**Background**

A diagnostics supplier lends equipment to the clinics and teaching laboratories that buy its test kits. It needs a benchtop washer for 96-well microplates, which empties and refills the wells between test steps. The units change hands often, are carried between rooms and are used by people with little training. The supplier's own technicians repair them. The maker is an instrument firm with assembly, electrical test and a general machine shop. It can call on moulders, casters, foundries, sheet-metal and turning shops, extruders, spring makers, printers and board assemblers.

**Goals**

- Wash ANSI/SLAS plates: 127.76 x 85.48 x 14.35 mm, 8 by 12 wells at 9 mm.
- Put 300 µL into a well within 1.5 s.
- Empty and refill a whole plate within 60 s.
- Leave at most 5 µL in an emptied well.
- Shake the plate 1 mm each way at 10 Hz.
- Choose among three wash liquids.
- Let a technician change any one pump or valve alone.

**Constraints**

- 1,500 units a year.
- At most 500 mm wide and 450 mm deep without hoses, under a shelf 450 mm above the bench with the cover open. At most 12 kg.
- 230 V mains, 75 W, IEC 61010-1.
- Outside bottles, on 3.2 x 6.4 mm silicone tube.
- Nothing driven may press down on a hand with more than 5 N, or sideways with more than 20 N.
- A 30 N sideways knock on the front of the head must not bend it.
- A hand resting on the deck or the plate with 50 N must not spoil a wash.
- The cover stays where it is let go. Pushed when open, it tips the machine before it breaks.
- 50 mL spilt on the deck, or a leak inside, must not reach the electrics.
- Filling stops if waste suction is lost.

The designer's answer:

**Eight wells at a time**

A head for all 96 wells would need 192 needles and twelve times the flow. The 60 s target doesn't ask for that. A row of eight needle pairs steps over twelve strips. For each strip I allow 0.2 s to step, 1.2 s for the head to go down and up 14.65 mm at 25 mm/s, 1 s to empty and 1 s to fill. Twelve strips take about 41 s.

**The plate moves, the head only drops**

A head that crosses a still plate would make the bay about 140 mm narrower. It would also drag both liquid hoses along and stack one axis on the other. At a limit of 500 mm I can afford to move the plate, so both axes stand on the chassis and both motors and sensors are fixed. No wire flexes. The only moving tube inside is the carrier's drain, which rolls in a level loop of 20 mm radius.

The carrier travels 140 mm, from a priming trough at home to just past the twelfth strip. Its rods, belt and motor lie behind the bay's wall. A stainless tongue reaches through a slot to the carrier. The sill is at 50 mm and the deck at 42 mm. A 50 mL spill over 378 x 150 mm stands under 1 mm deep, so an 8 mm sill holds it back without a seal.

**Holding the far edge of the plate**

The two 8 mm rods are 28 mm apart, and the plate's middle is 125 mm ahead of the rear one. On the rods alone, a 50 N hand there would load the front rod with 50 x 125 / 28 = 223 N, and any play would be magnified about five times at the plate's far edge. So an acetal roller under the carrier's front runs in a groove in the deck. Webs under the deck end in bosses that are screwed to the chassis.

**Carrier force: enough to shake, too little to bend the needles**

Shaking 1 mm at 10 Hz is 3.9 m/s². With 0.9 kg moving that takes 3.6 N, and about 6 N with an allowance for friction and the rotor. The upper limit comes from the needles. A suction needle of 1.2 mm outside and 0.8 mm inside has a section modulus of 0.136 mm³ and stands out 14 mm. At 210 MPa it yields at 2 N, so the row yields at about 16 N.

A NEMA 17 motor at a reduced 0.29 A gives 0.06 N m running and 0.092 N m at most. On a 20-tooth pulley of 6.37 mm pitch radius that is about 9.5 N and 14.5 N. The driver reports a stall and the run ends. Stalled against the carrier's front edge, the belt's offset loads the front two bushings, 44 mm apart, with 14.5 x 211 / 44 = 70 N each.

**A head that only its own weight brings down**

The head motor turns a screw of 2 mm lead. At 0.065 N m and 30 % efficiency it pushes with 2π x 0.3 x 0.065 / 0.002 = 61 N. A nut fixed to the slide would put that on a finger. Here the slide only lies on the nut's flange: the motor lifts, and about 0.3 kg comes down by itself with 3 N. The weight also takes up backlash. The manifold hangs on two pins in notches and can float up 3 mm. The pins differ, so it hangs one way round only.

**An arm thin enough for a narrow slot**

The arm is 2.5 mm thick in a 10 mm slot. A 30 N knock on its tip acts 138 mm ahead of the slide's nose, where the arm is 16 mm high: 30 x 138 / 16.7 = 248 MPa. Knocked the other way, it bends at its first screw, where the hole leaves 11.5 mm of height: 30 x 145 / 12 = 363 MPa at most. Annealed 304 would stay bent, so the arm is hard-rolled 301, which yields at over 700 MPa. The slide's nose reaches almost to the bay's wall to keep that lever short. The knock puts 30 x 228 mm = 6.8 N m on the guide block, which a long MGN9 block carries, at a static rating of about 19 N m.

After each run the head parks with its needles down in the trough. The nearer wall is on the left, 6.8 mm from the first needle. Knocked that way, the arm bends from its first screw, and 30 N on its tip sways that needle by 30 x 124² x 311 / (6 x 190,000 x 20.8) = 6 mm. The column's twist comes on top. As a plain 87 x 3 mm strip, twisted over the 60 mm below the slide's middle, it adds about 30 x 256 x 60 x 235 / (79,000 x 783) = 1.8 mm, and only 0.8 mm is left. So the column must be braced, and the knock then tested. A hand that shoves the carrier would press that wall on a row that yields at 16 N. So a tooth under the arm, 7 mm wide and 13 mm long, dips in beside the needles, behind the plate. Shoved left, the trough's wall meets the tooth after 1 mm, 8.5 mm short of the needles. To the right, a bumper stops the carrier after 2 mm. A 50 N shove to the left bends the arm at its first screw, with 50 x 33.5 / 12 = 140 MPa.

**A steady dose, and a dry well**

The 500 mL/min diaphragm pump runs on its 1 bar bypass, and a damper and a 0.6 mm orifice set the flow. That is 0.62 x 0.283 mm² x 14.1 m/s = 2.5 mL/s, or 0.31 mL/s a well. Valve time sets the dose. The suction tips hang 3.5 mm below the dispensing tips and stop 0.4 mm above the well's floor. A set screw levels the row.

A vacuum pump draws on the waste bottle through a trap and a membrane filter. A switch on a rear port of its own blocks dispensing when the vacuum is below about 5 kPa. One more tube joins that port to the trap, ahead of the filter: on the pump's side, a blocked filter would pass for good suction. If the tube comes off, filling stops too.

**Wet on the left, live on the right**

Valves, pumps and ports stand on the left over drain slots in the floor. A splash wall separates them from the boards. The 24 V supply hangs 12 mm clear of the floor, and its bracket folds back as an earthed partition beside the mains wiring. On the drive board, each kind of lead has its own number of pins.

**What 1,500 a year allows**

- **Housing and cover:** moulded, the shells in flame-retardant ABS with 3 mm walls and the cover in clear polycarbonate. All three need draft, and the upper shell and the cover need side slides too. Shrinkage varies, so one of the lower shell's fourteen screws passes a round hole in the chassis and thirteen pass slots that point at it.
- **Frame:** 1.5 mm galvanised sheet, laser-cut and folded, with a 2 mm motor bracket and a 3 mm head column. The volume is low for a die-cast frame. Bends stay square, and holes close to a bend are drilled afterwards.
- **Guided parts:** end blocks, carriage and head slide are milled from 6061, because bores and seats must agree.
- **Liquid parts:** an acetal carrier and a PVC manifold are milled, and 16 needles of 316 stainless steel are bonded in with epoxy.
- **Bought:** motors, guides, belt, pumps, valves, fittings, supply, touchscreen and two torque hinges.

**Building and opening it**

The carrier drive and pumps go on the chassis first, then the lower shell, rear panel, supply, valve shelf, carrier and head. The upper shell closes the machine with four screws. The hoses to its wall ports have loops, so it can be held 130 mm up while they are pushed on. Valves and pumps are screwed down from above.

**Check against the brief**

- **Plate format:** met; needles clear the well wall by about 1.5 mm.
- **300 µL in 1.5 s:** met by calculation, 0.97 s.
- **Plate in 60 s:** about 41 s by calculation; the emptying time is to be tested.
- **5 µL residue:** to be tested. A still film 0.4 mm deep would be 15 µL, so the air stream must draw the rest. If it leaves more than 5 µL, the tips must stop lower.
- **Shaking:** met by calculation, 6 N of 9.5 N.
- **Three liquids:** met, with an inlet and a selector valve for each.
- **Tube size:** met on every line. The air filter has a 3.2 mm barb, as one for 4.8 mm tube would miss the brief; the suction left is to be tested.
- **Changing one pump or valve:** met for the valves and the liquid pump; hoses that cross them come off first. To be tested for the vacuum pump: fittings on the rear panel overhang its base by up to 18 mm, and may have to come off.
- **1,500 a year:** moulds, folded sheet and bought parts suit it. Six milled parts a machine make 9,000 a year, and their machine hours are still to be worked out.
- **Size:** met: 447 of 500 mm wide, 394 of 450 mm from cover tab to air filter, 363 mm high with the cover open, under a shelf at 450 mm.
- **Mass:** met, about 9 kg estimated of the 12 kg allowed.
- **Power:** met. One selector opens at a time, so three valves and both pumps take 30 W. The motors add 15 W at most and the 5 V side about 6 W. At 85 % efficiency the supply draws 60 W of the 75 W.
- **IEC 61010-1:** missed until the cover has a switch; the rest is to be tested.
- **Pressing on a hand:** met in a steady push, 3 N of the 5 N down from the head and 14.5 N of the 20 N sideways from the carrier; the first impact is to be tested.
- **30 N knock:** met by calculation for the arm, slide and guide; not yet met for needles parked in the trough, which would touch its wall until the column is braced; missed if it lands on bare needles, whose row yields at about 16 N. A cover opened mid-run still bares them: would the buyer accept a spare manifold?
- **50 N hand:** to be tested; the deck should sink about 0.2 mm. The hand comes in through an open cover, whose switch is to halt the wash; once shut in again, the machine finds home and repeats the strip it was on.
- **Cover stays put:** 0.8 N m of hinge torque against an estimated 0.62; to be tested.
- **Cover outlasts tipping:** to be tested. A push at one corner is estimated at 52 MPa, against a yield of about 62.
- **Spill on the deck:** met by the sill for standing liquid; splashes through the open slot are to be tested. **Leak inside:** to be tested.
- **Lost suction:** to be tested. The switch senses the bottle's side of the filter, so that a blocked filter stops filling too. It is set to 5 kPa, its lowest, as the filter's own drop is missing there. Tests must show that the trap has more than this while the needles draw air, and less with the waste bottle's cap off. Missed if a tube between the needles and the trap kinks or blocks: the trap keeps its vacuum, and filling goes on. A second switch on the trap's tube, opening at high vacuum, must be added to see that.

Some weak spots stay open. One needle caught alone can still bend: it yields at 2 N, far below the carrier's push, so the question of a spare manifold covers this too. Going up, the motor can lift with 85 N, and a fingertip in the arm's slot could be squeezed. That I don't accept: the cover must get a switch that stops both motors, and a lead for it. Still to be worked out are a dry place for the switch, what trips it on the clear cover, a lead that lets the upper shell rise 130 mm, and a circuit that no single fault defeats. Nothing reports a head that is held up part-way, over wells that may then be filled without being emptied: a sensor must be added that sees the slide leave the nut.

**Not yet safe for fingertips**

The model that follows has no cover switch, column brace, second vacuum switch or sensor for a held-up head, and that holds up its release; the tips' depth is settled on the test machines.

design.py (build123d, millimetres) builds the pieces and their assembly, and ends with product, the parts list, where each made piece names the folder of its shop programs. Its other words: bodies: what moves as one, the first standing still; joins: how the copies of a body hold; joints: a tree, each at 0 in the pose drawn; after: joints that move first; holds_by: the pair that keeps a setting, or hand, or load; stops: copies that meet at the end of a range; couples: gears, screws, belts and cables; cables: drawn only; order: each copy with the way it comes from, and how far; show: about six seconds of the product at work; yearly: how many are made in a year; spec: the ratings, loads, sizes and flows of such a product; drives: what moves each axis; tools: tool points with their payload; unit: two parts of one bought reducer or screw. Part 1 of 4:

FILE: design.py
"""Benchtop 96-well strip washer. x from the centre line, y back from the deck's front edge, z up from the bench."""
import functools
import math

from build123d import *


# ---------------------------------------------------------------- housing
WIDTH, DEPTH, WALL, DRAFT = 447, 368, 3, 1.5
BASE_Z, DECK_Z, SEAM_Z = 12, 42, 61
EDGE_R, NOSE_R, CORNER_R = 4, 4.5, 6
COVE_R, COVE_END_Y = WALL / 2, 104  # where two walls meet in an inside corner; where the deck's cove runs out beside each cheek
ROOM_EDGE_R, ROOM_NOSE_R = 2, 2.5  # inside the shells' rounded edges
SHUT_OFF = 3  # the lean of a window's edges, where the mould's halves shut on each other
CHEEK_Y, CHEEK_LEAN, CHEEK_FOOT_R, CHEEK_TOP_R = 112, 14, 24, 9  # the cheek's face at the seam, and its lean
SHOULDER = ((133, 145), (240, 155), (365, 139))  # y, z on the arc of the shoulders
BAY_X, BAY_Y, BAY_R, BAY_DRAFT = 189, 150.5, 22, 1
FACET_Y, FACET_Z, FACET_SLOPE = 158.5, 149, 26  # foot and slope of the flat that carries the screen
CROWN_PLAN, CROWN_PLAN_Z, CROWN_FLANK = ((192, 157), (189, 240), (173, 346)), 150, 30  # x, y of its flank, and the flank's lean
CROWN_ROWS = ((145, 161, 0.95), (230, 162, 1), (290, 157, 0.62), (360, 143, 0.02))  # y, height of its edge, share of the wave
WAVE = (((-210, 0), (-150, 1.5), (-74, 7), (-37, 13.5), (-7, 21.5)),  # x, rise: left ramp, hump, right ramp
        ((-7, 21.5), (61.5, 25), (130, 21.5)),
        ((130, 21.5), (153, 8.5), (182, 0.5), (210, -1)))
TRAY_SLOT_X, SILL_Z = (-90, 158), 50
ARM_SLOT = (16.5, 26.5, 117)  # left, right, top
GROOVE_X, GROOVE_Y, GROOVE_W, GROOVE_DEPTH = (-110, 146), 21, 10, 2.5
RIB_W, RIB_H, SIDE_RIB_X, SIDE_RIB_Y, FRONT_RIB_X, FRONT_RIB_Y = 2.4, 2, 210.5, (18, 76), 200, 7  # the shut cover clears them by 1.5
DECK_WEBS, WEB_T, WEB_H = (-140, -70, 0, 70, 140), 1.8, 9
CROSS_WEB_T, GROOVE_WEB_Y, SILL_WEB_Y = 2, 36, 126  # two deep webs across the deck, whose bosses are screwed to the chassis
DECK_SCREWS = [*((x, GROOVE_WEB_Y) for x in DECK_WEBS), *((x, SILL_WEB_Y) for x in DECK_WEBS[::2])]
OPENING = (200, 157, 362.5)  # half width, front and back of the well inside the lower shell's ledge
LIP_Y, LIP_T, LIP_H = (160, 335), 2, 3
REAR_NOTCH = (195, 24, 118)  # half width at the seam, bottom and top of the window for the rear panel
SHELL_SCREWS = [(s * 208, y) for s in (-1, 1) for y in (GROOVE_WEB_Y, 205, 346)]
SHELL_DATUM, SHRINK_SLOT = (0, SILL_WEB_Y), 2  # one screw places the shell; the others pass slots in the chassis that point at it, as its shrinkage varies
WELL_X, WELL_Y, WELL_D = 201, 141, 8
REAR_SCREW_X, REAR_SCREW_Z = 150, 124.5
LEDGE_X, LEDGE = (193.8, 211), ((128, 139), (170, 144))  # the step in each shoulder that the cover's arm lies in: x; y, z
POCKET_X, POCKET_Y, POCKET_Z, POCKET_WALL = (193.5, 211), (167, 214), 127, 2.4
PORT_X, PORT_Z, PORT_SEAT_D, PORT_SEAT_DEPTH, BULKHEAD_HOLE = (-150, -129), 70, 16, 1.2, 6.6
SCREEN_X, SCREEN_S, WINDOW, FRAME, FRAME_R, FRAME_T = 61.5, 39, (100, 56), (140, 78), 5, 1  # SCREEN_S: up the facet
SCREEN_HOLES, SCREEN_BOSS, SCREEN_PILOT = (118, 52), 8, (2.3, 8.6)

# ---------------------------------------------------------------- cover
HINGE_Y, HINGE_Z, EAR_R, COVER_OPEN, COVER_T = 187, 145, 16, 100, 3
COVER_X, COVER_DRAFT, COVER_ARM_X = 208, 4, 194.6  # half width at the top of the ear; inner face of each arm
COVER_BAR_Y, COVER_BAR_R, COVER_SLOPE = 143, 10, 4
COVER_FRONT = ((1.2, 42), (6, 100), (13, 149))  # y, z of its bowed front
COVER_GRIP = (50, 38, 9)  # root, tip and reach of the finger tab
COVER_ARM_R = (3, 5)  # where each arm's underside meets the side wall, and the ear
COVER_REST = 112  # the cover balances at 100 degrees, and rests past centre
STOP_X, STOP_W, BACK_STOP_Z, TAIL_STOP = 201.3, 5, 153, (4, 132.6)  # two ribs in each pocket; the tail's: ahead of the pin, and its top
HINGE_D, HINGE_HEX, HINGE_TIP, HEX_PLAY = 8, 6, 4, 0.1  # a torque hinge's barrel, its shaft across flats and at its tip
HINGE_SEAT_X, HINGE_LUG, HINGE_RIB = 219.6, (10, 1.5), (6, 129)  # a flat for its lug; the lug's reach and thickness; width and foot of the rib that takes its screw
HINGE_SCREW_Z = HINGE_Z - HINGE_LUG[0]
HINGE_BORES = ((HINGE_Z, HINGE_D + 0.1, 15), (HINGE_Z, HINGE_TIP + 0.1, 34), (HINGE_SCREW_Z, 2.3, 14))  # height, diameter and depth in each shoulder

# ---------------------------------------------------------------- chassis and panels
SHEET, PLATE_T, COLUMN_T = 1.5, 2, 3  # galvanised sheet; stainless and the motor bracket; the head's column. Each bends at a radius of one thickness
FLOOR = BASE_Z + SHEET
CHASSIS_X, CHASSIS_Y, CHASSIS_RIM, FRONT_RIM = 219, (12, 362), 12, (210, 6)  # the front rim's half width and y
FEET = [(s * 180, y) for s in (-1, 1) for y in (50, 330)]
CLEAR, CLINCH_HOLE, TAP_DRILL = {3: 3.4, 4: 4.5}, {3: 4.2, 4: 5.4}, {3: 2.5, 4: 3.3, 5: 4.2}
PRESS_FIT, SLIP_FIT = -0.02, 0.03  # a dowel's reamed holes, on its diameter
LONG_DOWEL, SHORT_DOWEL, DRIVE_PIN = (4, 12), (3, 6), (2.5, 40)  # ISO 2338
FOOT_W, FOOT_NUT = 19, 10.5  # a bracket's foot, and where its nuts sit, from the far face of the upright
PANEL_X, PANEL_Y, PANEL_TOP, PANEL_NUTS = 198, 361.9, 131, (-150, 0, 150)
SPLASH_X, SPLASH_Y, SPLASH_TOP, SPLASH_NUTS = -46.5, (236, 341), 135, (250, 327)  # SPLASH_Y: its foot; the wall runs on to the rear panel
GROMMET_Y, GROMMET_Z, GROMMET_HOLE = 290, 121, 18
SMALL_GROMMET, SENSE_GROMMET = (8, 5.2), (326, 125)  # hole and bore; y, z of the one for the vacuum switch's lead
LEAK_SLOT, LEAK_PITCH, LEAK_ROWS = (30, 5), 15, ((-135, 200, 3), (-112, 255, 8), (-90, 311, 3))  # in the wet bay's floor: x, y and count of each row
SHELF_X, SHELF_Y, SHELF_Z, SHELF_NUTS = -196, (212, 279), 88, (227, 264)
SHELF_SCREWS, SHELF_SCREW_Z = (247, 270), 98
MEMBER_X, MEMBER_Y, MEMBER_TOP, MEMBER_NUTS = 205, 158, 34, (-180, -90, 0, 90, 180)  # stiffens the chassis in front of the rods
EARTH, PANEL_EARTH = (143, 331), (106, 38)

# ---------------------------------------------------------------- plate and carrier
PLATE, WELL_PITCH, WELL_BORE, WELL_DEPTH = (127.76, 85.48, 14.35), 9, 6.9, 10.9  # ANSI/SLAS 1 to 4, 96 wells
PLATE_RIBS, PLATE_RIB_T = 6 * WELL_PITCH, 1.2  # two on each long side
PLATE_X, PLATE_Y, SEAT_Z, SEAT_PLAY = 97.4, 74.7, 57.5, 0.6
CROSS_X, CROSS_Y = 80.6, 79  # the middle of a plate that lies crosswise, for a 12-channel head
SEAT_R, SEAT_LEAD = 1.5, 1  # the corners clear the standard's sharpest, R1.58; a 45 degree lead-in over a wall as high as the plate's flange
CARRIER_X, CARRIER_Y, CARRIER_Z, CARRIER_R, CARRIER_CHAMFER = (-1, 164.5), (11, 147), (45, 61), 5, 1.5
TROUGH = (2.5, 22.5, 15, 143, 50.5, 5)  # left, right, front, back, floor, corner radius
BASIN = (39.5, 121, 17, 141, 53, 2.5)
BASIN_FALL, BASIN_LOW = 1, 133  # its floor falls by so many degrees to this y
WEIR = (TROUGH[1] - 3, BASIN[0] + 3, 121, 128, 53.5, 2)  # the trough runs over into the gutter, and keeps 3 mm to soak the needles in
# Each clip is a hairpin spring in a notch. It is drawn free: the plate's flange bends it 0.5, and it presses the plate to the seat's right wall with 3 N.
CLIP_PAD, CLIP_T, CLIP_W, CLIP_REACH = (6, 8, 1.5), 0.3, 4, 6.6  # the pad over it; its strip, and the width of its leaf; from its screw to the plate
CLIP_DEPTH, CLIP_FOOT, CLIP_NOSE, CLIP_LEAD = 8.1, 3.2, 7.65, 3  # the hairpin's depth and width, the height of its nose, the length of its lead-in
CLIP_LEANS, CLIP_NOTCH = (10, 5, 30), (6, 52.5, 1.5)  # of both legs and the lead-in; the notch's width, floor and corner radius
CLIP_X, CROSS_CLIP_X = PLATE_X - PLATE[0] / 2 - CLIP_REACH, CROSS_X - PLATE[1] / 2 - CLIP_REACH
CLIPS = ((CROSS_CLIP_X, 24), (CLIP_X, 49), (CROSS_CLIP_X, 133), (CLIP_X, 107))  # the last one's screw also holds the tongue
CARRIER_SCREWS, CARRIER_SCREW_Z = ((31.5, 141), (129, 141), (134, 107)), 55  # the last one, under the plate
ROLLER_X, ROLLER_D, ROLLER_W, ROLLER_BORE, AXLE = 134, 14, 5, 3.1, (3, 12)
ROLLER_Z = DECK_Z - GROOVE_DEPTH + ROLLER_D / 2
ROLLER_POCKET = (ROLLER_D + 2, ROLLER_W + 1, ROLLER_D / 2 + 1)
DRAIN_X, DRAIN_Z, DRAIN_TILT = 56.5, 54, 12  # where the stub leaves the carrier; its stem dips into the sump
DRAIN_D, DRAIN_GRIP, DRAIN_STEM, DRAIN_COLLAR = 4, 0.05, 12.5, (5.5, 1)
SUMP = (DRAIN_X - 4.5, DRAIN_X + 4.5, 129, 143, 49, 2)
GUTTERS = ((BASIN[0], BASIN[0] + 5, 20, 137, CLIP_NOTCH[1], 2), (BASIN[0], DRAIN_X, 131, 137, CLIP_NOTCH[1], 2))  # from the weir and the notches to the sump
TONGUE_X, TONGUE_WEB, TONGUE_HEAD = (61, 147), 149.5, (129, 160, 206)  # its head on the carriage: right, front, back
TONGUE_DOWELS, TONGUE_SCREWS, TONGUE_DOWEL_DEPTH = (65.5, 124.5), (75.5, 114.5), 8
DIAMOND_D, DIAMOND_LAND, DIAMOND_WAIST = 3.99, 0.8, 2.8  # the right dowel has a diamond head, 4 g6: it takes the yaw, and lets the holes' distance be 0.1 off

# ---------------------------------------------------------------- carrier drive
X_TRAVEL, X_OVERRUN = 140, 2
ROD_D, ROD_Y, ROD_Z, MID_Y = 8, (172, 200), 42, 186
BUSH_D, BUSH_L, BUSH_SEATS = 15, 24, (68, 47)  # LM8UU; depth of the front and rear seats
CARRIAGE_X, CARRIAGE_Y, CARRIAGE_Z = (59, 129), (161, 211), (32, 53)
LUG_X, LUG_Y, CLAMP_SCREWS = (72, 96), 232.5, 13
LUG_UNDER = CARRIAGE_Z[0] + 2  # stepped up, clear of the teeth on the belt's returning run
BLOCK_T, BLOCK_Y, BLOCK_SCREWS, BUMPER_T = 12, (161, 217), (170, 208), 3
IDLER_BLOCK_Z, SENSOR_BLOCK_Z = 51, 56
IDLER_X = CARRIAGE_X[0] - X_TRAVEL - X_OVERRUN - BUMPER_T - BLOCK_T / 2
SENSOR_X = CARRIAGE_X[1] + X_OVERRUN + BUMPER_T + BLOCK_T / 2
BELT_Y, BELT_Z, BELT_W, BELT_T, PULLEY_D, BELT_SPAN = 222, 37, 6, 0.63, 12.2, 250  # GT2, 20 teeth, 40 mm a turn
BELT_PITCH, TOOTH_GAP, TOOTH_GAPS = 2, (1.25, 7.6, 0.8), 11  # the lug's grooves for the belt's teeth: width, length, depth
BELT_GROOVE = BELT_W + 0.6
BELT_SEAT, LUG_Z = BELT_Z + PULLEY_D / 2, BELT_Z + PULLEY_D / 2 + BELT_T - 0.1
X_MOTOR_X, X_MOTOR_Y, X_MOTOR_L, X_BRACKET_W, X_BRACKET_NUTS = IDLER_X + BELT_SPAN, 237, 40, 48, 28
MOTOR_W, MOTOR_HOLES, MOTOR_PILOT = 42.3, 31, 22  # NEMA 17
X_FLAG_X, X_FLAG_Y, SENSOR_HOLES = 108.5, 177, 19

# ---------------------------------------------------------------- the drain hose's rolling loop
HOSE_D, HOSE_R, HOSE_CLIP = 6.4, 20, (8, 1, 8)  # 3.2 x 6.4 silicone, and its bends; a P-clip's width, band and reach to its screw
LOOP_Y, LOOP_FLOOR = (183, 183 + 2 * HOSE_R), CARRIAGE_Z[1] + PLATE_T  # the moving and the fixed leg; the underside of the rail and the tray that carry them
LOOP_Z, LOOP_SIDE = LOOP_FLOOR + SHEET + HOSE_CLIP[1] + HOSE_D / 2, HOSE_CLIP[1] + HOSE_D / 2  # the hose's middle, and its distance from their walls
LOOP_X, LOOP_CLIPS = -45, (31, -38)  # the bend's centre at home, which moves half as far as the carrier; the clips on rail and tray
HOSE_RAIL_X, HOSE_RAIL_Y, HOSE_RAIL_TOP = (LOOP_X - 1, 24, 81), (181, 188, 196.5), 64  # tip, root and end; front of its base, back of its floor and of its base
TRAY_X, TRAY_FRONT, TRAY_TOP, TRAY_SCREWS = (LOOP_X - X_TRAVEL / 2 - 3, -51, -30), 209.5, 66, ((-112, 218), (-58, 218))  # left, end of its top flange, right

# ---------------------------------------------------------------- head
HEAD_X, HEAD_W, HEAD_L, HEAD_Z = 11.4, 15, 82, (90, 114)
GALLERY_D, PLUG_L = 4.2, 7
END_PLUG = (GALLERY_D - 0.05, 6, 0.4)  # diameter, length and lead-in; flush in the front face, as the galleries are drilled from both ends
SUCTION_GALLERY, DISPENSE_GALLERY = (-1.5, 12.5), (2.5, 6.5)  # across and up the manifold
SUCTION_NEEDLE, DISPENSE_NEEDLE = (-1.5, 1.2, 0.2, 25, 14), (1.2, 0.8, 0.15, 15.5, 10.5)  # across, outside, wall, length, stand-out
NEEDLE_PLAY = 0.05  # for the epoxy; a jig sets the tips level while it cures
NEEDLES = [(k - 3.5) * WELL_PITCH for k in range(8)]
BARB_Y, HANGER_Y, HANGER_Z = 2 * WELL_PITCH, 36.5, 16.5
HANGERS = {-HANGER_Y: (3, 4), HANGER_Y: (2.5, 3)}  # by y: diameter of hole and neck. They differ, so the manifold hangs one way round only
HANGER_SHANK, HANGER_NECK, HANGER_HEAD, HANGER_LEAD = 5, 2.7, (7, 2.5), 0.9  # lengths; the head's diameter and length, and its lead-in toward the neck
ARM_X, ARM_T, ARM_Y, ARM_Z, ARM_NECK_Z, ARM_KNEE = 19, 2.5, (22, 230), (92, 114), 108, (123, 135)
ARM_TAIL = (211, 104)  # from this y its top is lower, for the levelling screw
ARM_TOOTH = (130, 137, 79)  # front, back, tip; parked, it stands in the trough behind the weir and stops a shoved carrier. A 12-channel head needs an arm without it
HEAD_FLOAT, NOTCH_PLAY, NOTCH_GATE = 3, 0.3, 1.35  # the pins rise so far to the roofs of their notches; a slanted way out branches off below

# ---------------------------------------------------------------- head drive
# The nut only lifts: the head lies on its flange and comes down by its own weight, so it presses on a plate or a finger with 3 N.
Z_TRAVEL, Z_OVERRUN, Z_LEAD = 25, 3, 2
SLIDE_X, SLIDE_Y, SLIDE_Z, SLIDE_H = (ARM_X + ARM_T, 43), (160, 304), 98, 26
NOSE_X, NOSE_STEP_R = 31.5, 6.5  # the slide's nose backs the arm up to the bay's wall
FENCE_X, GUIDE_SEAT, GUIDE_SLOT = 48, 46, (20.06, 27)  # two fences clock the slide on the guide block: their top and floor; width inside and outside
ARM_SCREWS, ARM_PIVOT, ARM_SCREW_Z = (167, 203), 177, 100
LEVEL_LUG, LEVEL_SCREW = (6, 10, ARM_TAIL[1] + 1), (19.8, 223)  # the lug's reach, length and underside; its screw tilts the arm about the pivot until the needles are level
Z_FLAG_SCREWS, Z_FLAG_Z = (26, 38), 90
SLIDE_SEAT = 32.7  # where the heads of the guide block's screws bear
RAIL_Y, RAIL_Z, RAIL_L, RAIL_W, RAIL_HOLES, GUIDE_HOLES = 250, 84.5, 75, 9, (-30, -10, 10, 30), (15, 16)  # MGN9H
RAIL_PINS = 66  # apart; the rail is pushed against them
SCREW_X, SCREW_Y, SCREW_L = 32, 279, 70  # Tr8 x 2; it ends above the stop post
NUT_D, NUT_FLANGE, NUT_HOLES, NUT_HOLE_D = 10.2, (21.8, 4.5), 16, 3.5
NUT_SLOT, NUT_SLOT_R, NUT_SLOT_LEAD = (14, 11.4), 5.5, 0.3  # the nut floats in the slide, and follows the screw as it leans with the column's upper bend
DRIVE_PIN_DEPTH = 7  # one pin in the slide keeps the nut from turning; the nut's flange slides on it and swings about it
COLUMN_X, COLUMN_Y, COLUMN_TOP, COLUMN_REACH = 56, (235, 322), 128, 8
COLUMN_FOOT, COLUMN_NUT_X, COLUMN_NUTS, COLUMN_DOWELS = 84, 72.5, (251, 306), (240, 317)
COLUMN_PIN_HOLE, COLUMN_PIN_SLOT = SHORT_DOWEL[0] + 0.1, 1  # in the chassis: the front dowel places the column, and the rear one squares it in a slot
Z_MOTOR_L, Z_SENSOR_Z = 34, 115.5
TOP_STOP, STOP_POST, STOP_POST_L = (36, 246), (41.3, SCREW_Y), 40  # a screw over the slide; a post under the nut

# ---------------------------------------------------------------- pumps, valves and electrics
VALVE_X, VALVE_Y, VALVE_Z, VALVE_REACH, VALVE_HOLES = (-180, -153, -126, -99, -72), 257, SHELF_Z + 8, 21, (7.5, 16)  # dispense, three selectors, drain
FLANGE_T = 3  # of the valves, the comb and the liquid pump, which are all screwed down from above
COMB_X, COMB_Y, COMB_SCREWS = VALVE_X[1], 207, ((-166, 218), (-139.5, 218))
PUMP_X, PUMP_Y, PUMP_PORT_Z, PUMP_PORTS, PUMP_HOLES, PUMP_H = -174, 305, FLOOR + 16, 16, 40, 79
DAMPER_X, DAMPER_Y, DAMPER, DAMPER_HOLES, ORIFICE = VALVE_X[0], 198, (26, 32), 16, 0.6
VACUUM_X, VACUUM_Y, VACUUM_PORT_Z, VACUUM_HOLES, MOUNT_H = -90, 311, 70, (64, 44), 12
VACUUM_HEAD, AIR_PORTS = (-44, -14), (VALVE_X[4], -166, -122)  # the pump's head along x; the rear ports for its suction, its exhaust and the vacuum switch
WASTE_X, WASTE_Z, TEE_REACH = VALVE_X[4], 104, (24, 39, 14)  # branch and tip from the panel, and the branch's height
AIR_THREAD, AIR_PORT, AIR_PORT_HEX = (9.73, 6), 14, (17, 5)  # G1/8 and its length; a port's M14 x 1 body; its flange
SENSE_PORT = (9, 10)  # the sensing port's square tail, which takes the vacuum switch: across flats, length
SUPPLY_X, SUPPLY_Y, SUPPLY_Z, SUPPLY = 136.5, 297, FLOOR + 12, (99, 30, 97)  # it hangs clear of the floor, above any leak
SUPPLY_BRACKET_X, SUPPLY_HOLES, SUPPLY_HOLE_Z = (102, 186), (112, 167), SUPPLY_Z + 52
SUPPLY_TERMINALS = (77, 67.5, 58, 48.5, 39)  # L, N, earth, minus, plus; their screws face the front, above the carrier's motor
PARTITION_X, PARTITION_Z = 96, (FLOOR + 5, 122)  # the bracket folds back between the mains wiring and the boards
WING, MAINS_GROMMET = (206, 78), (196, SUPPLY_Z + SUPPLY_TERMINALS[1])  # the bracket's wing: its end and underside; x, z where the mains wires pass it
RECEPTACLE, TAB = (4, 7.5, 12), (0.8, 4.8, 6)  # a fully insulated push-on terminal, and the tab that it covers
LEAD_CLIP, HARNESS_CLIP, LEAD_CLIP_T, TIE = 3, 6.4, 2, (7.2, 5.2, 2.5)  # the bores of two push-in clips, and their tab; a cable tie as drawn tight
INLET_X, SWITCH_X, MAINS_Z, INLET_CUT, INLET_HOLES, SWITCH_CUT = 168, 122, 62, (27.5, 31.5), 40, (19.2, 12.9)  # IEC 60320 C14
JACK_X, SERIAL_X, SOCKET_Z, SERIAL_CUT, SERIAL_HOLES = (-5, 12, 29, 46), 76, 40, (18.6, 11), 25  # D-sub DE-9, mounted from inside: the cut-out passes the plug's shell
VENTS, VENT, VENT_Z, VENT_BEVEL = range(108, 189, 8), (3, 24), 102, 0.3
BOARD_T, BOARD_R, STANDOFF = 1.6, 2, 8
DRIVE_BOARD, MAIN_BOARD, BOARD_HOLE_INSET = (100, 84), (110, 64), 4.5
DRIVE_PLANE = Plane((SPLASH_X + STANDOFF, 289, 66), x_dir=(0, 1, 0), z_dir=(1, 0, 0))
MAIN_PLANE = Plane((35, PANEL_Y - STANDOFF, 92), x_dir=(1, 0, 0), z_dir=(0, -1, 0))
SOCKET_H, SOCKET_PITCH = 10, 2.5  # JST XH with its plug; each entry: ways, place on the board, turn
# On the drive board, pumps, valves, motors and supply each have a pin count of their own, so that no lead fits another kind's socket.
DRIVE_SOCKETS = {"liquid pump": (3, -33, 36, 0), "vacuum pump": (3, -22, 36, 0), **{f"valve {k}": (2, 11 * k - 11, 36, 0) for k in range(5)},
                 "carrier motor": (4, -27, -36, 0), "head motor": (4, 0, -36, 0), "supply": (5, 27, -36, 0), "drive link": (12, 44, 0, 90)}
MAIN_SOCKETS = {**{f"level {k}": (2, x - MAIN_PLANE.origin.X, -26, 0) for k, x in enumerate(JACK_X)}, "serial": (3, 36, -26, 0),
                "vacuum": (2, -32, 26, 0), "screen": (4, -16, 26, 0), "carrier home": (3, 36, 26, 0), "head home": (3, 22, 26, 0), "main link": (12, -49, 0, 90)}
LINK = ("+5V", "GND", "XSTEP", "XDIR", "ZSTEP", "ZDIR", "DISABLE", "DATA", "CLOCK", "LATCH", "XUART", "XSTALL")  # the ribbon between the boards
SOCKET_WAYS, SCREEN_SOCKET = (2, 3, 4, 5, 12), (52.5, 0)


def tan(degrees):
    return math.tan(math.radians(degrees))


def cos(degrees):
    return math.cos(math.radians(degrees))


def sin(degrees):
    return math.sin(math.radians(degrees))


def block(x0, x1, y0, y1, z0, z1, mode=Mode.ADD):
    """A box between its faces, in the part being built."""
    with Locations(((x0 + x1) / 2, (y0 + y1) / 2, (z0 + z1) / 2)):
        Box(abs(x1 - x0), abs(y1 - y0), abs(z1 - z0), mode=mode)


def rod(at, way, d, length, d_end=None, mode=Mode.ADD):
    """A cylinder or cone from a point along a direction, in the part being built."""
    with Locations(Plane(at, z_dir=way)):
        if d_end is None:
            Cylinder(d / 2, length, align=(Align.CENTER, Align.CENTER, Align.MIN), mode=mode)
        else:
            Cone(d / 2, d_end / 2, length, align=(Align.CENTER, Align.CENTER, Align.MIN), mode=mode)


def bore(at, way, d, depth, d_end=None):
    rod(at, way, d, depth, d_end, Mode.SUBTRACT)


def blind_hole(at, way, d, depth):
    """It ends in the drill's point."""
    bore(at, way, d, depth)
    bore(Vector(at) + Vector(way) * depth, way, d, 0.3 * d, 0)


def lead_in(at, way, d, size=0.4):
    bore(at, way, d + 2 * size, size, d)


def drafted(x0, x1, y0, y1, z0, z1, draft, r=0, on=Plane.XY):
    """A rounded box whose outline is given at z0 and leans in by the draft toward z1."""
    with BuildPart() as part:
        for z, lean in ((z0, 0), (z1, abs(z1 - z0) * tan(draft))):
            with BuildSketch(on.offset(z)), Locations(((x0 + x1) / 2, (y0 + y1) / 2)):
                size = abs(x1 - x0) - 2 * lean, abs(y1 - y0) - 2 * lean
                RectangleRounded(*size, r - lean) if r else Rectangle(*size)
        loft(ruled=True)
    return part.part


def both_sides(shape):
    return [shape, shape.mirror(Plane.YZ)]


UP, DOWN, LEFT, RIGHT, FRONT, BACK = (0, 0, 1), (0, 0, -1), (-1, 0, 0), (1, 0, 0), (0, -1, 0), (0, 1, 0)


def strip(path, t):
    """Section of a sheet folded square: path runs along one face, the metal lies to its left, and the bends have a radius of t."""
    points = [Vector(p) for p in path]
    lefts = [Vector(a.Y - b.Y, b.X - a.X).normalized() * t for a, b in zip(points, points[1:])]
    others = [p + n for p, n in zip(points, [lefts[0], *(a + b for a, b in zip(lefts, lefts[1:])), lefts[-1]])]
    with BuildSketch() as section:
        Polygon(*points, *others[::-1], align=None)
        for k in range(1, len(points) - 1):
            turns_left = lefts[k - 1].cross(lefts[k]).Z > 0
            for corner, r in ((points[k], 2 * t if turns_left else t), (others[k], t if turns_left else 2 * t)):
                fillet(section.vertices().sort_by_distance(corner)[0], r)
    return section.sketch


def fold_along_y(path, t, y0, y1):
    """A folded sheet whose section is given in x and z."""
    extrude(Plane.XZ.offset(-y0) * strip(path, t), amount=y1 - y0, dir=BACK)


def fold_along_x(path, t, x0, x1):
    """A folded sheet whose section is given in y and z."""
    extrude(Plane.YZ.offset(x0) * strip(path, t), amount=x1 - x0, dir=RIGHT)


def grid(u, v):
    return [(a * u / 2, b * v / 2) for a in (-1, 1) for b in (-1, 1)]


def pair(middle, apart):
    return middle - apart / 2, middle + apart / 2


def place(at, way=UP, across=None):
    """The location whose z points along way."""
    return Plane(at, z_dir=way, x_dir=across).location


def board_holes(size):
    return grid(size[0] - 2 * BOARD_HOLE_INSET, size[1] - 2 * BOARD_HOLE_INSET)


def tapped(at, way, d, depth):
    """A blind thread, drilled three pitches deeper."""
    bore(at, way, d, depth)
    bore(at, way, TAP_DRILL[d], depth + 3 * (d - TAP_DRILL[d]))


def dowel_seat(at, way, d, depth):
    """Reamed for a pressed pin, and drilled a little deeper."""
    bore(at, way, d + PRESS_FIT, depth + 0.5)
    blind_hole(at, way, d - 0.2, depth + 1.5)


# ================================================================ housing
SCREEN_PLANE = Plane((SCREEN_X, FACET_Y + SCREEN_S * cos(FACET_SLOPE), FACET_Z + SCREEN_S * sin(FACET_SLOPE)),
                     x_dir=RIGHT, z_dir=(0, -sin(FACET_SLOPE), cos(FACET_SLOPE)))


def side_x(z):
    return WIDTH / 2 - (z - BASE_Z) * tan(DRAFT)


def rear_y(z):
    return DEPTH - (z - BASE_Z) * tan(DRAFT)


def wall_y(z):
    return BAY_Y + (z - DECK_Z) * tan(BAY_DRAFT)


def cheek_y(z):
    return CHEEK_Y + (z - SEAM_Z) * tan(CHEEK_LEAN)


def ledge_z(y):
    (y0, z0), (y1, z1) = LEDGE
    return z0 + (y - y0) * (z1 - z0) / (y1 - y0)


@functools.cache
def hull(inset=0):
    """Deck, cheeks and shoulders as one solid; with an inset, the room inside them."""
    foot, deck, lean = BASE_Z - inset, DECK_Z - inset, inset / cos(CHEEK_LEAN)
    edge_r, nose_r = (ROOM_EDGE_R, ROOM_NOSE_R) if inset else (EDGE_R, NOSE_R)
    front, crest, back = [(y, z - inset) for y, z in SHOULDER]
    front, back = (cheek_y(front[1]) + lean, front[1]), (rear_y(back[1]) - inset, back[1])
    toe, nose, heel = (inset - inset * tan(DRAFT), foot), (inset + (deck - BASE_Z) * tan(DRAFT), deck), (cheek_y(deck) + lean, deck)
    with BuildPart() as part:
        with BuildSketch(Plane.YZ) as side:
            with BuildLine():
                Polyline(back, (rear_y(foot) - inset, foot), toe, nose, heel, front)
                ThreePointArc(front, crest, back)
            make_face()
            for corner, r in ((nose, nose_r), (heel, CHEEK_FOOT_R + inset), (front, CHEEK_TOP_R - inset), (back, CORNER_R - inset)):
                fillet(side.vertices().sort_by_distance(corner)[0], r)
        extrude(amount=WIDTH, both=True)
        with BuildSketch(Plane.XZ):
            Polygon(*[(s * (side_x(z) - inset), z) for s, z in ((-1, 0), (1, 0), (1, 200), (-1, 200))], align=None)
        extrude(amount=2 * DEPTH, both=True, mode=Mode.INTERSECT)
        flanks = part.faces().sort_by(Axis.X)
        fillet([e for f in (flanks[0], flanks[-1]) for e in f.edges() if e.center().Z > foot + 1], edge_r)
        reach = (deck - 5) * tan(BAY_DRAFT) - inset
        add(drafted(-BAY_X + reach, BAY_X - reach, -50, BAY_Y - reach, 5, 200, -BAY_DRAFT, BAY_R - reach), mode=Mode.SUBTRACT)
        on_bay = [f for f in part.faces() if abs(f.center().X) < BAY_X + 5 and abs(f.normal_at().Z - sin(BAY_DRAFT)) < 0.005]
        fillet([e for f in on_bay for e in f.edges() if sum(e in g.edges() for g in on_bay) == 1 and e.center().Z > foot + 1], edge_r)
        with BuildSketch(Plane.YZ) as slab:
            Polygon(toe, (BAY_Y + 10, foot), (BAY_Y + 10, deck), nose, align=None)
            fillet(slab.vertices().sort_by_distance(nose)[0], nose_r)
        extrude(amount=BAY_X + 10, both=True)
    return part.part


def deck_cove(inset=0):
    """Fills the corner between the deck and the bay's wall; with an inset, it rounds the same corner from below."""
    deck, r = DECK_Z - inset, COVE_R + inset
    with BuildPart() as bay:
        add(drafted(-BAY_X - inset, BAY_X + inset, 0, BAY_Y + inset, deck, SEAM_Z, -BAY_DRAFT, BAY_R + inset))
        fillet(bay.faces().sort_by(Axis.Z)[0].edges(), r)
    with BuildPart() as part:
        with BuildSketch(Plane.YZ):
            Polygon((COVE_END_Y - 1, deck - 1), (BAY_Y + 10, deck - 1), (BAY_Y + 10, deck + r + 1), (COVE_END_Y + r + 1, deck + r + 1), align=None)
        extrude(amount=BAY_X + 10, both=True)
        add(bay.part, mode=Mode.SUBTRACT)
    return part.part


def creases(shape, least=15):
    """The edges at which two faces meet at more than so many degrees."""
    normals = {}
    for face in shape.faces():
        for edge in face.edges():
            normals.setdefault(edge, []).append(face.normal_at(edge @ 0.5))
    return ShapeList(edge for edge, ways in normals.items() if ways[0].get_angle(ways[-1]) > least)


@functools.cache
def crown(inset=0):
    """The raised top: a wave lofted from front to back, cut by its leaning flanks and by the facet."""
    foot, top = CROWN_PLAN_Z - 20 - inset, CROWN_PLAN_Z + 45
    with BuildPart() as flanks:
        for z in (foot, top):
            lean = (z - CROWN_PLAN_Z) * tan(CROWN_FLANK) + inset / cos(CROWN_FLANK)
            (x0, y0), (x1, y1), (x2, y2) = CROWN_PLAN
            right = [(x0 - lean, y0 + 0.7 * inset), (x1 - lean, y1), (x2 - lean, y2 - lean)]
            with BuildSketch(Plane.XY.offset(z)) as plan:
                with BuildLine():
                    ThreePointArc(*right)
                    ThreePointArc(*[(-x, y) for x, y in right])
                    for x, y in right[::2]:
                        Line((-x, y), (x, y))
                make_face()
                fillet(plan.vertices().group_by(Axis.Y)[-1], 10)
        loft(ruled=True)
    sections = []
    for y, edge, share in CROWN_ROWS:
        runs = [[(x, y, edge + rise * share - 1.07 * inset) for x, rise in run] for run in WAVE]
        first, last = runs[0][0], runs[-1][-1]
        with BuildLine() as section:
            for run in runs:
                Spline(*run)
            Polyline(last, (last[0], y, foot - 5), (first[0], y, foot - 5), first)
        sections.append(Face(section.wire()))
    with BuildPart() as part:
        loft(sections)
        add(flanks.part, mode=Mode.INTERSECT)
        split(bisect_by=SCREEN_PLANE.offset(-inset), keep=Keep.BOTTOM)
        if inset:
            fillet([e for e in creases(part.part, 22) if e.center().Z > foot + 1], COVE_R)
    return part.part


def rear_window(z, past):
    """One shell's share of the window, from its edge at z to the seam and a little past."""
    half = REAR_NOTCH[0] - abs(z - SEAM_Z) * tan(SHUT_OFF)
    return drafted(-half, half, OPENING[2] - 2, DEPTH + 5, z, SEAM_Z + past, -SHUT_OFF)


def ledge_cut(grow=0):
    """The step in the right shoulder; grown by a wall, its underside."""
    (y0, z0), (y1, z1) = LEDGE
    with BuildPart() as part:
        add(drafted(LEDGE_X[0] - grow, LEDGE_X[1] + grow, y0 - 8, y1, z0 - 10, 170, -1))
        split(bisect_by=Plane((0, y0, z0 - 1.2 * grow), z_dir=(0, z0 - z1, y1 - y0)), keep=Keep.TOP)
        fillet(part.faces().sort_by(Axis.Z)[0].edges().sort_by(SortBy.LENGTH)[-2:], POCKET_WALL / 2 + grow)
    return part.part


def pocket_cut(grow=0):
    with BuildPart() as part:
        add(drafted(POCKET_X[0] - grow, POCKET_X[1] + grow + 0.2, POCKET_Y[0] - grow, POCKET_Y[1] + grow, POCKET_Z - grow, 170, -0.6, COVE_R + grow))
        fillet(part.faces().sort_by(Axis.Z)[0].edges(), POCKET_WALL / 2 + grow)
    return part.part


@functools.cache
def upper_outside():
    """The upper shell, filled: all that the cavity forms."""
    lean, ribs_x = COVER_REST - 90 - COVER_SLOPE, pair(STOP_X, STOP_W)
    with BuildPart() as stops:
        add(drafted(*ribs_x, HINGE_Y + EAR_R + 1.5, POCKET_Y[1] + 1, BACK_STOP_Z, POCKET_Z - 0.5, -0.6))
        split(bisect_by=Plane((0, HINGE_Y, HINGE_Z), z_dir=(0, cos(lean), -sin(lean))).offset(EAR_R + 0.03), keep=Keep.TOP)
        add(drafted(*ribs_x, POCKET_Y[0] - 1, HINGE_Y - TAIL_STOP[0] - 0.06, TAIL_STOP[1], POCKET_Z - 0.5, -0.6))
    with BuildPart() as part:
        add(hull())
        split(bisect_by=Plane.XY.offset(SEAM_Z), keep=Keep.TOP)
        add(crown())
        fillet([e for e in creases(part.part) if e in part.edges(Select.NEW)], COVE_R)
        add(both_sides(ledge_cut()), mode=Mode.SUBTRACT)
        add(both_sides(pocket_cut()), mode=Mode.SUBTRACT)
        add(both_sides(stops.part))
        add(both_sides(drafted(HINGE_SEAT_X + 0.04, WIDTH / 2, *pair(HINGE_Y, HINGE_D + 0.6), HINGE_SCREW_Z - HINGE_D / 2 - 0.5, 160, -0.6)), mode=Mode.SUBTRACT)
        for s in (-1, 1):
            bore((s * WELL_X, WELL_Y, SEAM_Z + WALL), UP, WELL_D - 1.5, 84, WELL_D + 0.1)
    return part.part


def screen_bosses():
    return [SCREEN_PLANE.from_local_coords((x * SCREEN_HOLES[0] / 2, y * SCREEN_HOLES[1] / 2, -WALL)) for x in (-1, 1) for y in (-1, 1)]


@functools.cache
def upper_inside():
    """The room of the upper shell and its openings: all that the core forms."""
    with BuildPart() as window:
        for z, grow in ((-WALL - 1, 0.2), (1, 0)):
            with BuildSketch(SCREEN_PLANE.offset(z)), Locations((0, z * tan(FACET_SLOPE) / 2)):
                Rectangle(WINDOW[0] + grow, WINDOW[1] + grow + (1 - z) * tan(FACET_SLOPE))
        loft(ruled=True)
    with BuildPart() as pads:
        for at in screen_bosses():
            y = at.Y + SCREEN_BOSS * sin(FACET_SLOPE) / 2
            with BuildPart(mode=Mode.PRIVATE) as pad:
                add(drafted(at.X - 3.2, at.X + 3.2, y - 5, y + 5, at.Z + 4, at.Z - 12, 0.7, 3.1))
                split(bisect_by=SCREEN_PLANE.offset(-WALL - SCREEN_BOSS), keep=Keep.TOP)
            add(pad.part)
    with BuildPart() as part:
        add(hull(WALL))
        split(bisect_by=Plane.XY.offset(SEAM_Z - 1), keep=Keep.TOP)
        add(crown(WALL))
        add(pads.part, mode=Mode.SUBTRACT)
        add(both_sides(ledge_cut(POCKET_WALL)), mode=Mode.SUBTRACT)
        add(both_sides(pocket_cut(POCKET_WALL)), mode=Mode.SUBTRACT)
        add(both_sides(drafted(POCKET_X[1] + 1, HINGE_SEAT_X, *pair(HINGE_Y, HINGE_RIB[0]), HINGE_Z + 12, HINGE_RIB[1], 0.6)), mode=Mode.SUBTRACT)
        for s in (-1, 1):
            bore((s * WELL_X, WELL_Y, SEAM_Z), UP, WELL_D + 2.5, 84, WELL_D + 4.1)
            rod((s * WELL_X, WELL_Y, SEAM_Z - 0.5), UP, 3.5, WALL + 1, 3.4)
        add(rear_window(REAR_NOTCH[2], -1))
        add(window.part)
    return part.part


def upper_side_cores():
    """What the front and rear slides form, each with the way it draws."""
    cores, (left, right, top) = [], ARM_SLOT
    with BuildPart() as part:
        add(drafted(left, right, SEAM_Z - 1, top, 1 - BAY_Y, -BAY_Y - 2 * WALL, 1, on=Plane.XZ))
        for x in PORT_X:
            seat = wall_y(PORT_Z) + PORT_SEAT_DEPTH
            rod((x, seat, PORT_Z), FRONT, PORT_SEAT_D - 0.4, 4, PORT_SEAT_D + 0.4)
            rod((x, seat + WALL, PORT_Z), FRONT, BULKHEAD_HOLE, WALL + 1, BULKHEAD_HOLE + 0.1)
    cores.append((part.part, FRONT))
    with BuildPart() as part:
        for s in (-1, 1):
            rod((s * REAR_SCREW_X, rear_y(REAR_SCREW_Z) - WALL - 0.5, REAR_SCREW_Z), BACK, 3.4, WALL + 2, 3.5)
    cores.append((part.part, BACK))
    return cores


def make_upper_shell():
    with BuildPart() as part:
        add(upper_outside())
        add(upper_inside(), mode=Mode.SUBTRACT)
        add([core for core, way in upper_side_cores()], mode=Mode.SUBTRACT)
        for at in screen_bosses():
            blind_hole(at - SCREEN_PLANE.z_dir * SCREEN_BOSS, SCREEN_PLANE.z_dir, *SCREEN_PILOT)
        for s in (-1, 1):
            for z, d, depth in HINGE_BORES:
                bore((s * WIDTH / 2, HINGE_Y, z), (-s, 0, 0), d, depth)
    return part.part


def groove_cut(grow=0):
    return drafted(GROOVE_X[0] - grow, GROOVE_X[1] + grow, GROOVE_Y - GROOVE_W / 2 - grow, GROOVE_Y + GROOVE_W / 2 + grow,
                   DECK_Z - GROOVE_DEPTH - grow, DECK_Z + 1, -3, GROOVE_W / 2 - 0.1 + grow)


@functools.cache
def lower_outside():
    """The lower shell, filled: all that the cavity forms."""
    lip_x = side_x(SEAM_Z) - WALL - 0.3
    ribs = [(SIDE_RIB_X - RIB_W / 2, SIDE_RIB_X + RIB_W / 2, *SIDE_RIB_Y), (-SIDE_RIB_X - RIB_W / 2, -SIDE_RIB_X + RIB_W / 2, *SIDE_RIB_Y),
            (-FRONT_RIB_X, FRONT_RIB_X, FRONT_RIB_Y - RIB_W / 2, FRONT_RIB_Y + RIB_W / 2)]
    with BuildPart() as part:
        add(hull())
        split(bisect_by=Plane.XY.offset(SEAM_Z), keep=Keep.BOTTOM)
        add(deck_cove())
        add([drafted(*rib, DECK_Z, DECK_Z + RIB_H, 8, RIB_W / 2 - 0.1) for rib in ribs])
        add(both_sides(drafted(lip_x - LIP_T, lip_x, *LIP_Y, SEAM_Z, SEAM_Z + LIP_H, 5)))
        add(groove_cut(), mode=Mode.SUBTRACT)
        add(drafted(*TRAY_SLOT_X, BAY_Y - 5, OPENING[1] + 2, SILL_Z, SEAM_Z + 1, -SHUT_OFF), mode=Mode.SUBTRACT)
        add(rear_window(REAR_NOTCH[1], 1), mode=Mode.SUBTRACT)
        for s in (-1, 1):
            bore((s * WELL_X, WELL_Y, SEAM_Z), DOWN, 4, 8)  # for an M3 insert
        for x, y in SHELL_SCREWS:
            if y > BAY_Y:
                bore((x, y, SEAM_Z), DOWN, 5.7, 35, 5)  # cores out the tall boss
    return part.part

@functools.cache
def lower_inside():
    """The room under the deck and the ledge, less its bosses and webs: all that the core forms."""
    with BuildPart() as part:
        add(hull(WALL))
        split(bisect_by=Plane.XY.offset(SEAM_Z - WALL), keep=Keep.BOTTOM)
        fillet(part.faces().sort_by(Axis.Z)[-1].edges(), COVE_R)
        add(deck_cove(WALL))
        add(drafted(-OPENING[0], OPENING[0], *OPENING[1:], SEAM_Z + 1, SEAM_Z - WALL - 2, -2, 3))
        add(groove_cut(WALL - 0.4), mode=Mode.SUBTRACT)
        add([drafted(x - WEB_T / 2, x + WEB_T / 2, 1, BAY_Y + 1, DECK_Z - WALL + 1, DECK_Z - WALL - WEB_H, 1) for x in DECK_WEBS], mode=Mode.SUBTRACT)
        for y, reach in ((GROOVE_WEB_Y, SHELL_SCREWS[-1][0]), (SILL_WEB_Y, DECK_WEBS[-1])):
            add(drafted(-reach, reach, *pair(y, CROSS_WEB_T), DECK_Z - WALL + 0.5, FLOOR + 1, 0.6), mode=Mode.SUBTRACT)
        for s in (-1, 1):
            bore((s * WELL_X, WELL_Y, SEAM_Z - 10), UP, 8, 8, 8.4)
        for x, y in SHELL_SCREWS + DECK_SCREWS:
            bore((x, y, FLOOR), UP, 9.4, 46, 10.4)
            deep = 10 if y > BAY_Y else DECK_Z - WALL - FLOOR
            rod((x, y, FLOOR), UP, 5.06, deep, 5.06 - 2 * deep * tan(0.52))  # for an M4 insert
    return part.part


def make_lower_shell():
    with BuildPart() as part:
        add(lower_outside())
        add(lower_inside(), mode=Mode.SUBTRACT)
    return part.part


def make_screen_frame():
    with BuildPart() as part:
        with BuildSketch():
            RectangleRounded(*FRAME, FRAME_R)
            RectangleRounded(*WINDOW, 0.5, mode=Mode.SUBTRACT)
        extrude(amount=FRAME_T)
    return part.part


# ================================================================ cover, modelled shut
def cover_x(z):
    return COVER_X + (HINGE_Z + EAR_R - z) * tan(COVER_DRAFT)


@functools.cache
def hood(inset=0):
    """The cover's top, front and sides as one solid; with an inset, the room under them."""
    r, foot = EAR_R - inset, DECK_Z - inset
    low, mid, brow = COVER_FRONT
    low, mid, brow = (low[0] + inset, foot), (mid[0] + inset, mid[1]), (brow[0] + inset, brow[1] - inset)
    top, end = (HINGE_Y - r * sin(COVER_SLOPE), HINGE_Z + r * cos(COVER_SLOPE)), (HINGE_Y + r * cos(2), HINGE_Z + r * sin(2))
    with BuildPart() as part:
        with BuildSketch(Plane.YZ) as side:
            with BuildLine():
                ThreePointArc(low, mid, brow)
                Line(brow, top)
                ThreePointArc(top, (HINGE_Y + r * cos(45), HINGE_Z + r * sin(45)), end)
                Polyline(end, (end[0] + (end[1] - foot) * tan(2), foot), low)
            make_face()
            fillet(side.vertices().sort_by_distance(brow)[0], 7 - inset)
        extrude(amount=WIDTH, both=True)
        with BuildSketch(Plane.XZ):
            Polygon(*[(s * (cover_x(z) - inset), z) for s, z in ((-1, 0), (1, 0), (1, 200), (-1, 200))], align=None)
        extrude(amount=DEPTH, both=True, mode=Mode.INTERSECT)
        flanks = part.faces().sort_by(Axis.X)
        fillet([e for f in (flanks[0], flanks[-1]) for e in f.edges() if e.center().Z > foot + 1], EDGE_R - inset)
    return part.part


@functools.cache
def cover_outside():
    root, tip, reach = COVER_GRIP
    with BuildPart() as part:
        add(hood())
        for z, lean in ((DECK_Z, 0), (DECK_Z + COVER_T, 0.06)):
            with BuildSketch(Plane.XY.offset(z)):
                Polygon((-tip / 2 + lean, lean - reach + 3), (tip / 2 - lean, lean - reach + 3), (root / 2 - lean, 4), (-root / 2 + lean, 4), align=None)
        loft(ruled=True)
    return part.part


@functools.cache
def cover_inside():
    """The room under the cover, the gap between its arms and all that lies under and behind them."""
    gap, knee, brow = 1.5, DECK_Z + 19, 141.5
    with BuildPart() as flange:
        with BuildSketch(Plane.XZ):
            Polygon((COVER_ARM_X - 2, 170), (COVER_ARM_X - 2, 120), (COVER_ARM_X + 2, 120), (COVER_ARM_X + 2.6, 170), align=None)
        extrude(amount=-DEPTH)
        split(bisect_by=Plane((0, COVER_BAR_Y + COVER_BAR_R + 3, brow), z_dir=(0, 1, 0.4)), keep=Keep.TOP)
    with BuildPart() as part:
        add(hood(COVER_T))
        add(both_sides(flange.part), mode=Mode.SUBTRACT)
        add(drafted(-COVER_ARM_X, COVER_ARM_X, COVER_BAR_Y, DEPTH, HINGE_Z + EAR_R + 1, 100, -0.6, COVER_BAR_R))
        with BuildSketch(Plane.YZ) as side:
            root, ear_front, ear_back = (cheek_y(brow) - gap, brow), (HINGE_Y - EAR_R, ledge_z(HINGE_Y - EAR_R) + gap), (HINGE_Y + 12.4, HINGE_Z - 9.5)
            tail = [Vector(HINGE_Y, HINGE_Z) + Vector(-TAIL_STOP[0], -r).rotate(Axis.Z, COVER_REST) for r in (11.2, EAR_R + 4)]  # upright against its rib at rest
            with BuildLine():
                start = (cheek_y(DECK_Z) - 20, DECK_Z - 1)
                ThreePointArc(start, (cheek_y(DECK_Z) - 7, DECK_Z + 5.5), (cheek_y(knee) - gap, knee))
                Polyline((cheek_y(knee) - gap, knee), root, ear_front)
                ThreePointArc(ear_front, (HINGE_Y, HINGE_Z - EAR_R + 0.5), ear_back)
                Polyline(ear_back, *tail, (DEPTH, tail[1].Y), (DEPTH, DECK_Z - 1), start)
            make_face()
            for corner, r in zip((root, ear_front), COVER_ARM_R):
                fillet(side.vertices().sort_by_distance(corner)[0], r)
        extrude(amount=WIDTH / 2, both=True)
    return part.part


def cover_side_cores():
    cores = []
    for s in (-1, 1):
        with BuildPart() as part:
            hexagon((s * (COVER_ARM_X - 1), HINGE_Y, HINGE_Z), (s, 0, 0), HINGE_HEX + HEX_PLAY, 18, across=UP)  # both walls of the ear drive the hinge's shaft
        cores.append((part.part, (s, 0, 0)))
    return cores


def make_cover():
    with BuildPart() as part:
        add(cover_outside())
        add(cover_inside(), mode=Mode.SUBTRACT)
        add([core for core, way in cover_side_cores()], mode=Mode.SUBTRACT)
    return part.part


# ================================================================ chassis and panels
PANEL_IN = PANEL_Y - SHEET
X_FLAG_MID, Z_FLAG_MID = X_FLAG_Y + SHEET / 2, SLIDE_Y[1] + SHEET / 2
BLOCK_FEET = [(x, y) for x in (IDLER_X, SENSOR_X) for y in BLOCK_SCREWS]
SUPPLY_BRACKET_Y = SUPPLY_Y + SUPPLY[1] / 2 + SHEET
BRACKET_FEET = {"X bracket": [(x, X_MOTOR_Y - FOOT_NUT) for x in pair(X_MOTOR_X, X_BRACKET_NUTS)],
                "column": [(COLUMN_NUT_X, y) for y in COLUMN_NUTS],
                "splash wall": [(SPLASH_X + FOOT_NUT, y) for y in SPLASH_NUTS],
                "shelf": [(SHELF_X - SHEET + FOOT_NUT, y) for y in SHELF_NUTS],
                "supply": [(x, SUPPLY_BRACKET_Y - FOOT_NUT) for x in SUPPLY_HOLES],
                "cross member": [(x, MEMBER_Y - FOOT_NUT) for x in MEMBER_NUTS],
                "panel": [(x, PANEL_Y - FOOT_NUT) for x in PANEL_NUTS]}
COLUMN_PINS = [(COLUMN_NUT_X, y) for y in COLUMN_DOWELS]
RAIL_DATUMS = [(RAIL_Y - (RAIL_W + SHORT_DOWEL[0]) / 2, z) for z in pair(RAIL_Z, RAIL_PINS)]
PUMP_FEET = [(x, PUMP_Y) for x in pair(PUMP_X, PUMP_HOLES)]
DAMPER_FEET = [(x, DAMPER_Y) for x in pair(DAMPER_X, DAMPER_HOLES)]
VACUUM_FEET = [(VACUUM_X + u, VACUUM_Y + v) for u, v in grid(*VACUUM_HOLES)]
VALVE_FEET = [(x + s * VALVE_HOLES[0], VALVE_Y + s * VALVE_HOLES[1]) for x in VALVE_X for s in (-1, 1)]
REAR_PORTS = [(x, VALVE_Z) for x in VALVE_X[1:4]]
CLIP_SCREWS = {"rail": (LOOP_CLIPS[0], LOOP_Y[0] + HOSE_CLIP[2]), "tray": (LOOP_CLIPS[1], LOOP_Y[1] - HOSE_CLIP[2])}
X_MOTOR_SCREWS = [(X_MOTOR_X + u, BELT_Z + v) for u, v in grid(MOTOR_HOLES, MOTOR_HOLES)]
Z_MOTOR_SCREWS = [(SCREW_X + u, SCREW_Y + v) for u, v in grid(MOTOR_HOLES, MOTOR_HOLES)]
GUIDE_SCREWS = [(RAIL_Y + u, SLIDE_Z + v) for u, v in grid(*GUIDE_HOLES)]
COLUMN_BACK, COLUMN_UNDER = COLUMN_X + COLUMN_T, COLUMN_TOP - COLUMN_T
# The screws of the leads' clips: on the sensor block's top; on the column, each with the way that it faces and the way that its lead runs
BLOCK_CLIP = (-2.5, 207)
COLUMN_CLIPS = {"loop": ((42, 308, COLUMN_TOP), UP, LEFT), "sensor": ((COLUMN_BACK, 285, 106), RIGHT, BACK), "harness": ((COLUMN_BACK, 295, 66), RIGHT, BACK)}


def make_chassis():
    rim = BASE_Z + CHASSIS_RIM
    with BuildPart() as part:
        fold_along_y([(-CHASSIS_X, rim), (-CHASSIS_X, BASE_Z), (CHASSIS_X, BASE_Z), (CHASSIS_X, rim)], SHEET, *CHASSIS_Y)
        fold_along_x([(FRONT_RIM[1], rim), (FRONT_RIM[1], BASE_Z), (CHASSIS_Y[0], BASE_Z)], SHEET, -FRONT_RIM[0], FRONT_RIM[0])
        with BuildSketch(Plane.XY.offset(BASE_Z)):
            with Locations(SHELL_DATUM, *BLOCK_FEET, *(p for name, feet in BRACKET_FEET.items() if name != "X bracket" for p in feet)):
                Circle(CLEAR[4] / 2)
            for x, y in SHELL_SCREWS + DECK_SCREWS:
                if (x, y) != SHELL_DATUM:
                    with Locations((x, y)):
                        SlotCenterToCenter(SHRINK_SLOT, CLEAR[4], rotation=math.degrees(math.atan2(y - SHELL_DATUM[1], x - SHELL_DATUM[0])))
            with Locations(*BRACKET_FEET["X bracket"]):
                SlotCenterToCenter(4, CLEAR[4])  # tensions the belt
            with Locations(*DAMPER_FEET, *VACUUM_FEET):
                Circle(CLEAR[3] / 2)
            with Locations(*PUMP_FEET):
                Circle(CLINCH_HOLE[3] / 2)
            with Locations(*FEET, STOP_POST):
                Circle(CLINCH_HOLE[4] / 2)
            with Locations(COLUMN_PINS[0]):
                Circle(COLUMN_PIN_HOLE / 2)
            with Locations(COLUMN_PINS[1]):
                SlotCenterToCenter(COLUMN_PIN_SLOT, COLUMN_PIN_HOLE, rotation=90)
            with Locations(EARTH):
                Circle(2)
            for x, y, count in LEAK_ROWS:
                with Locations((x, y)), GridLocations(LEAK_PITCH, 0, count, 1):
                    SlotOverall(*LEAK_SLOT, rotation=90)  # lets a leak run out, and air in
            with Locations(*((x, 190) for x in range(155, 196, 8))):
                SlotOverall(30, 3, rotation=90)
        extrude(amount=SHEET, mode=Mode.SUBTRACT)
    return part.part


def make_cross_member():
    with BuildPart() as part:
        fold_along_x([(MEMBER_Y - FOOT_W, FLOOR), (MEMBER_Y, FLOOR), (MEMBER_Y, MEMBER_TOP)], SHEET, -MEMBER_X, MEMBER_X)
        fillet(part.edges().filter_by(Axis.Y).group_by(Axis.Z)[-1], 4)
        for x, y in BRACKET_FEET["cross member"]:
            bore((x, y, FLOOR), UP, CLINCH_HOLE[4], SHEET)
    return part.part


def make_rear_panel():
    with BuildPart() as part:
        fold_along_x([(PANEL_Y - FOOT_W, FLOOR), (PANEL_Y, FLOOR), (PANEL_Y, PANEL_TOP)], SHEET, -PANEL_X, PANEL_X)
        with BuildSketch(Plane.XZ.offset(-PANEL_Y)):
            with Locations(*REAR_PORTS, (WASTE_X, WASTE_Z)):
                Circle(BULKHEAD_HOLE / 2)
            with Locations(*((x, VACUUM_PORT_Z) for x in AIR_PORTS)):
                Circle(AIR_PORT / 2 + 0.15)
            with Locations(*((x, SOCKET_Z) for x in JACK_X)):
                Circle(4.1)
            with Locations(PANEL_EARTH):
                Circle(2)
            with Locations((SERIAL_X, SOCKET_Z)):
                RectangleRounded(*SERIAL_CUT, 2)
                with GridLocations(SERIAL_HOLES, 0, 2, 1):
                    Circle(CLEAR[3] / 2)
            with Locations((INLET_X, MAINS_Z)):
                RectangleRounded(*INLET_CUT, 2)
            with Locations((SWITCH_X, MAINS_Z)):
                Rectangle(*SWITCH_CUT)
            with Locations(*((x, VENT_Z) for x in VENTS)):
                SlotOverall(VENT[1], VENT[0], rotation=90)
            with Locations(*((x, MAINS_Z) for x in pair(INLET_X, INLET_HOLES)), (-REAR_SCREW_X, REAR_SCREW_Z), (REAR_SCREW_X, REAR_SCREW_Z),
                           *((MAIN_PLANE.origin.X + u, MAIN_PLANE.origin.Z + v) for u, v in board_holes(MAIN_BOARD))):
                Circle(CLINCH_HOLE[3] / 2)
        extrude(amount=SHEET, mode=Mode.SUBTRACT)
        vents = part.faces().sort_by(Axis.Y)[-1].inner_wires().filter_by(lambda wire: abs(wire.bounding_box().size.Z - VENT[1]) < 0.1)
        chamfer(vents.edges(), VENT_BEVEL)
        for x, y in BRACKET_FEET["panel"]:
            bore((x, y, FLOOR), UP, CLINCH_HOLE[4], SHEET)
    return part.part
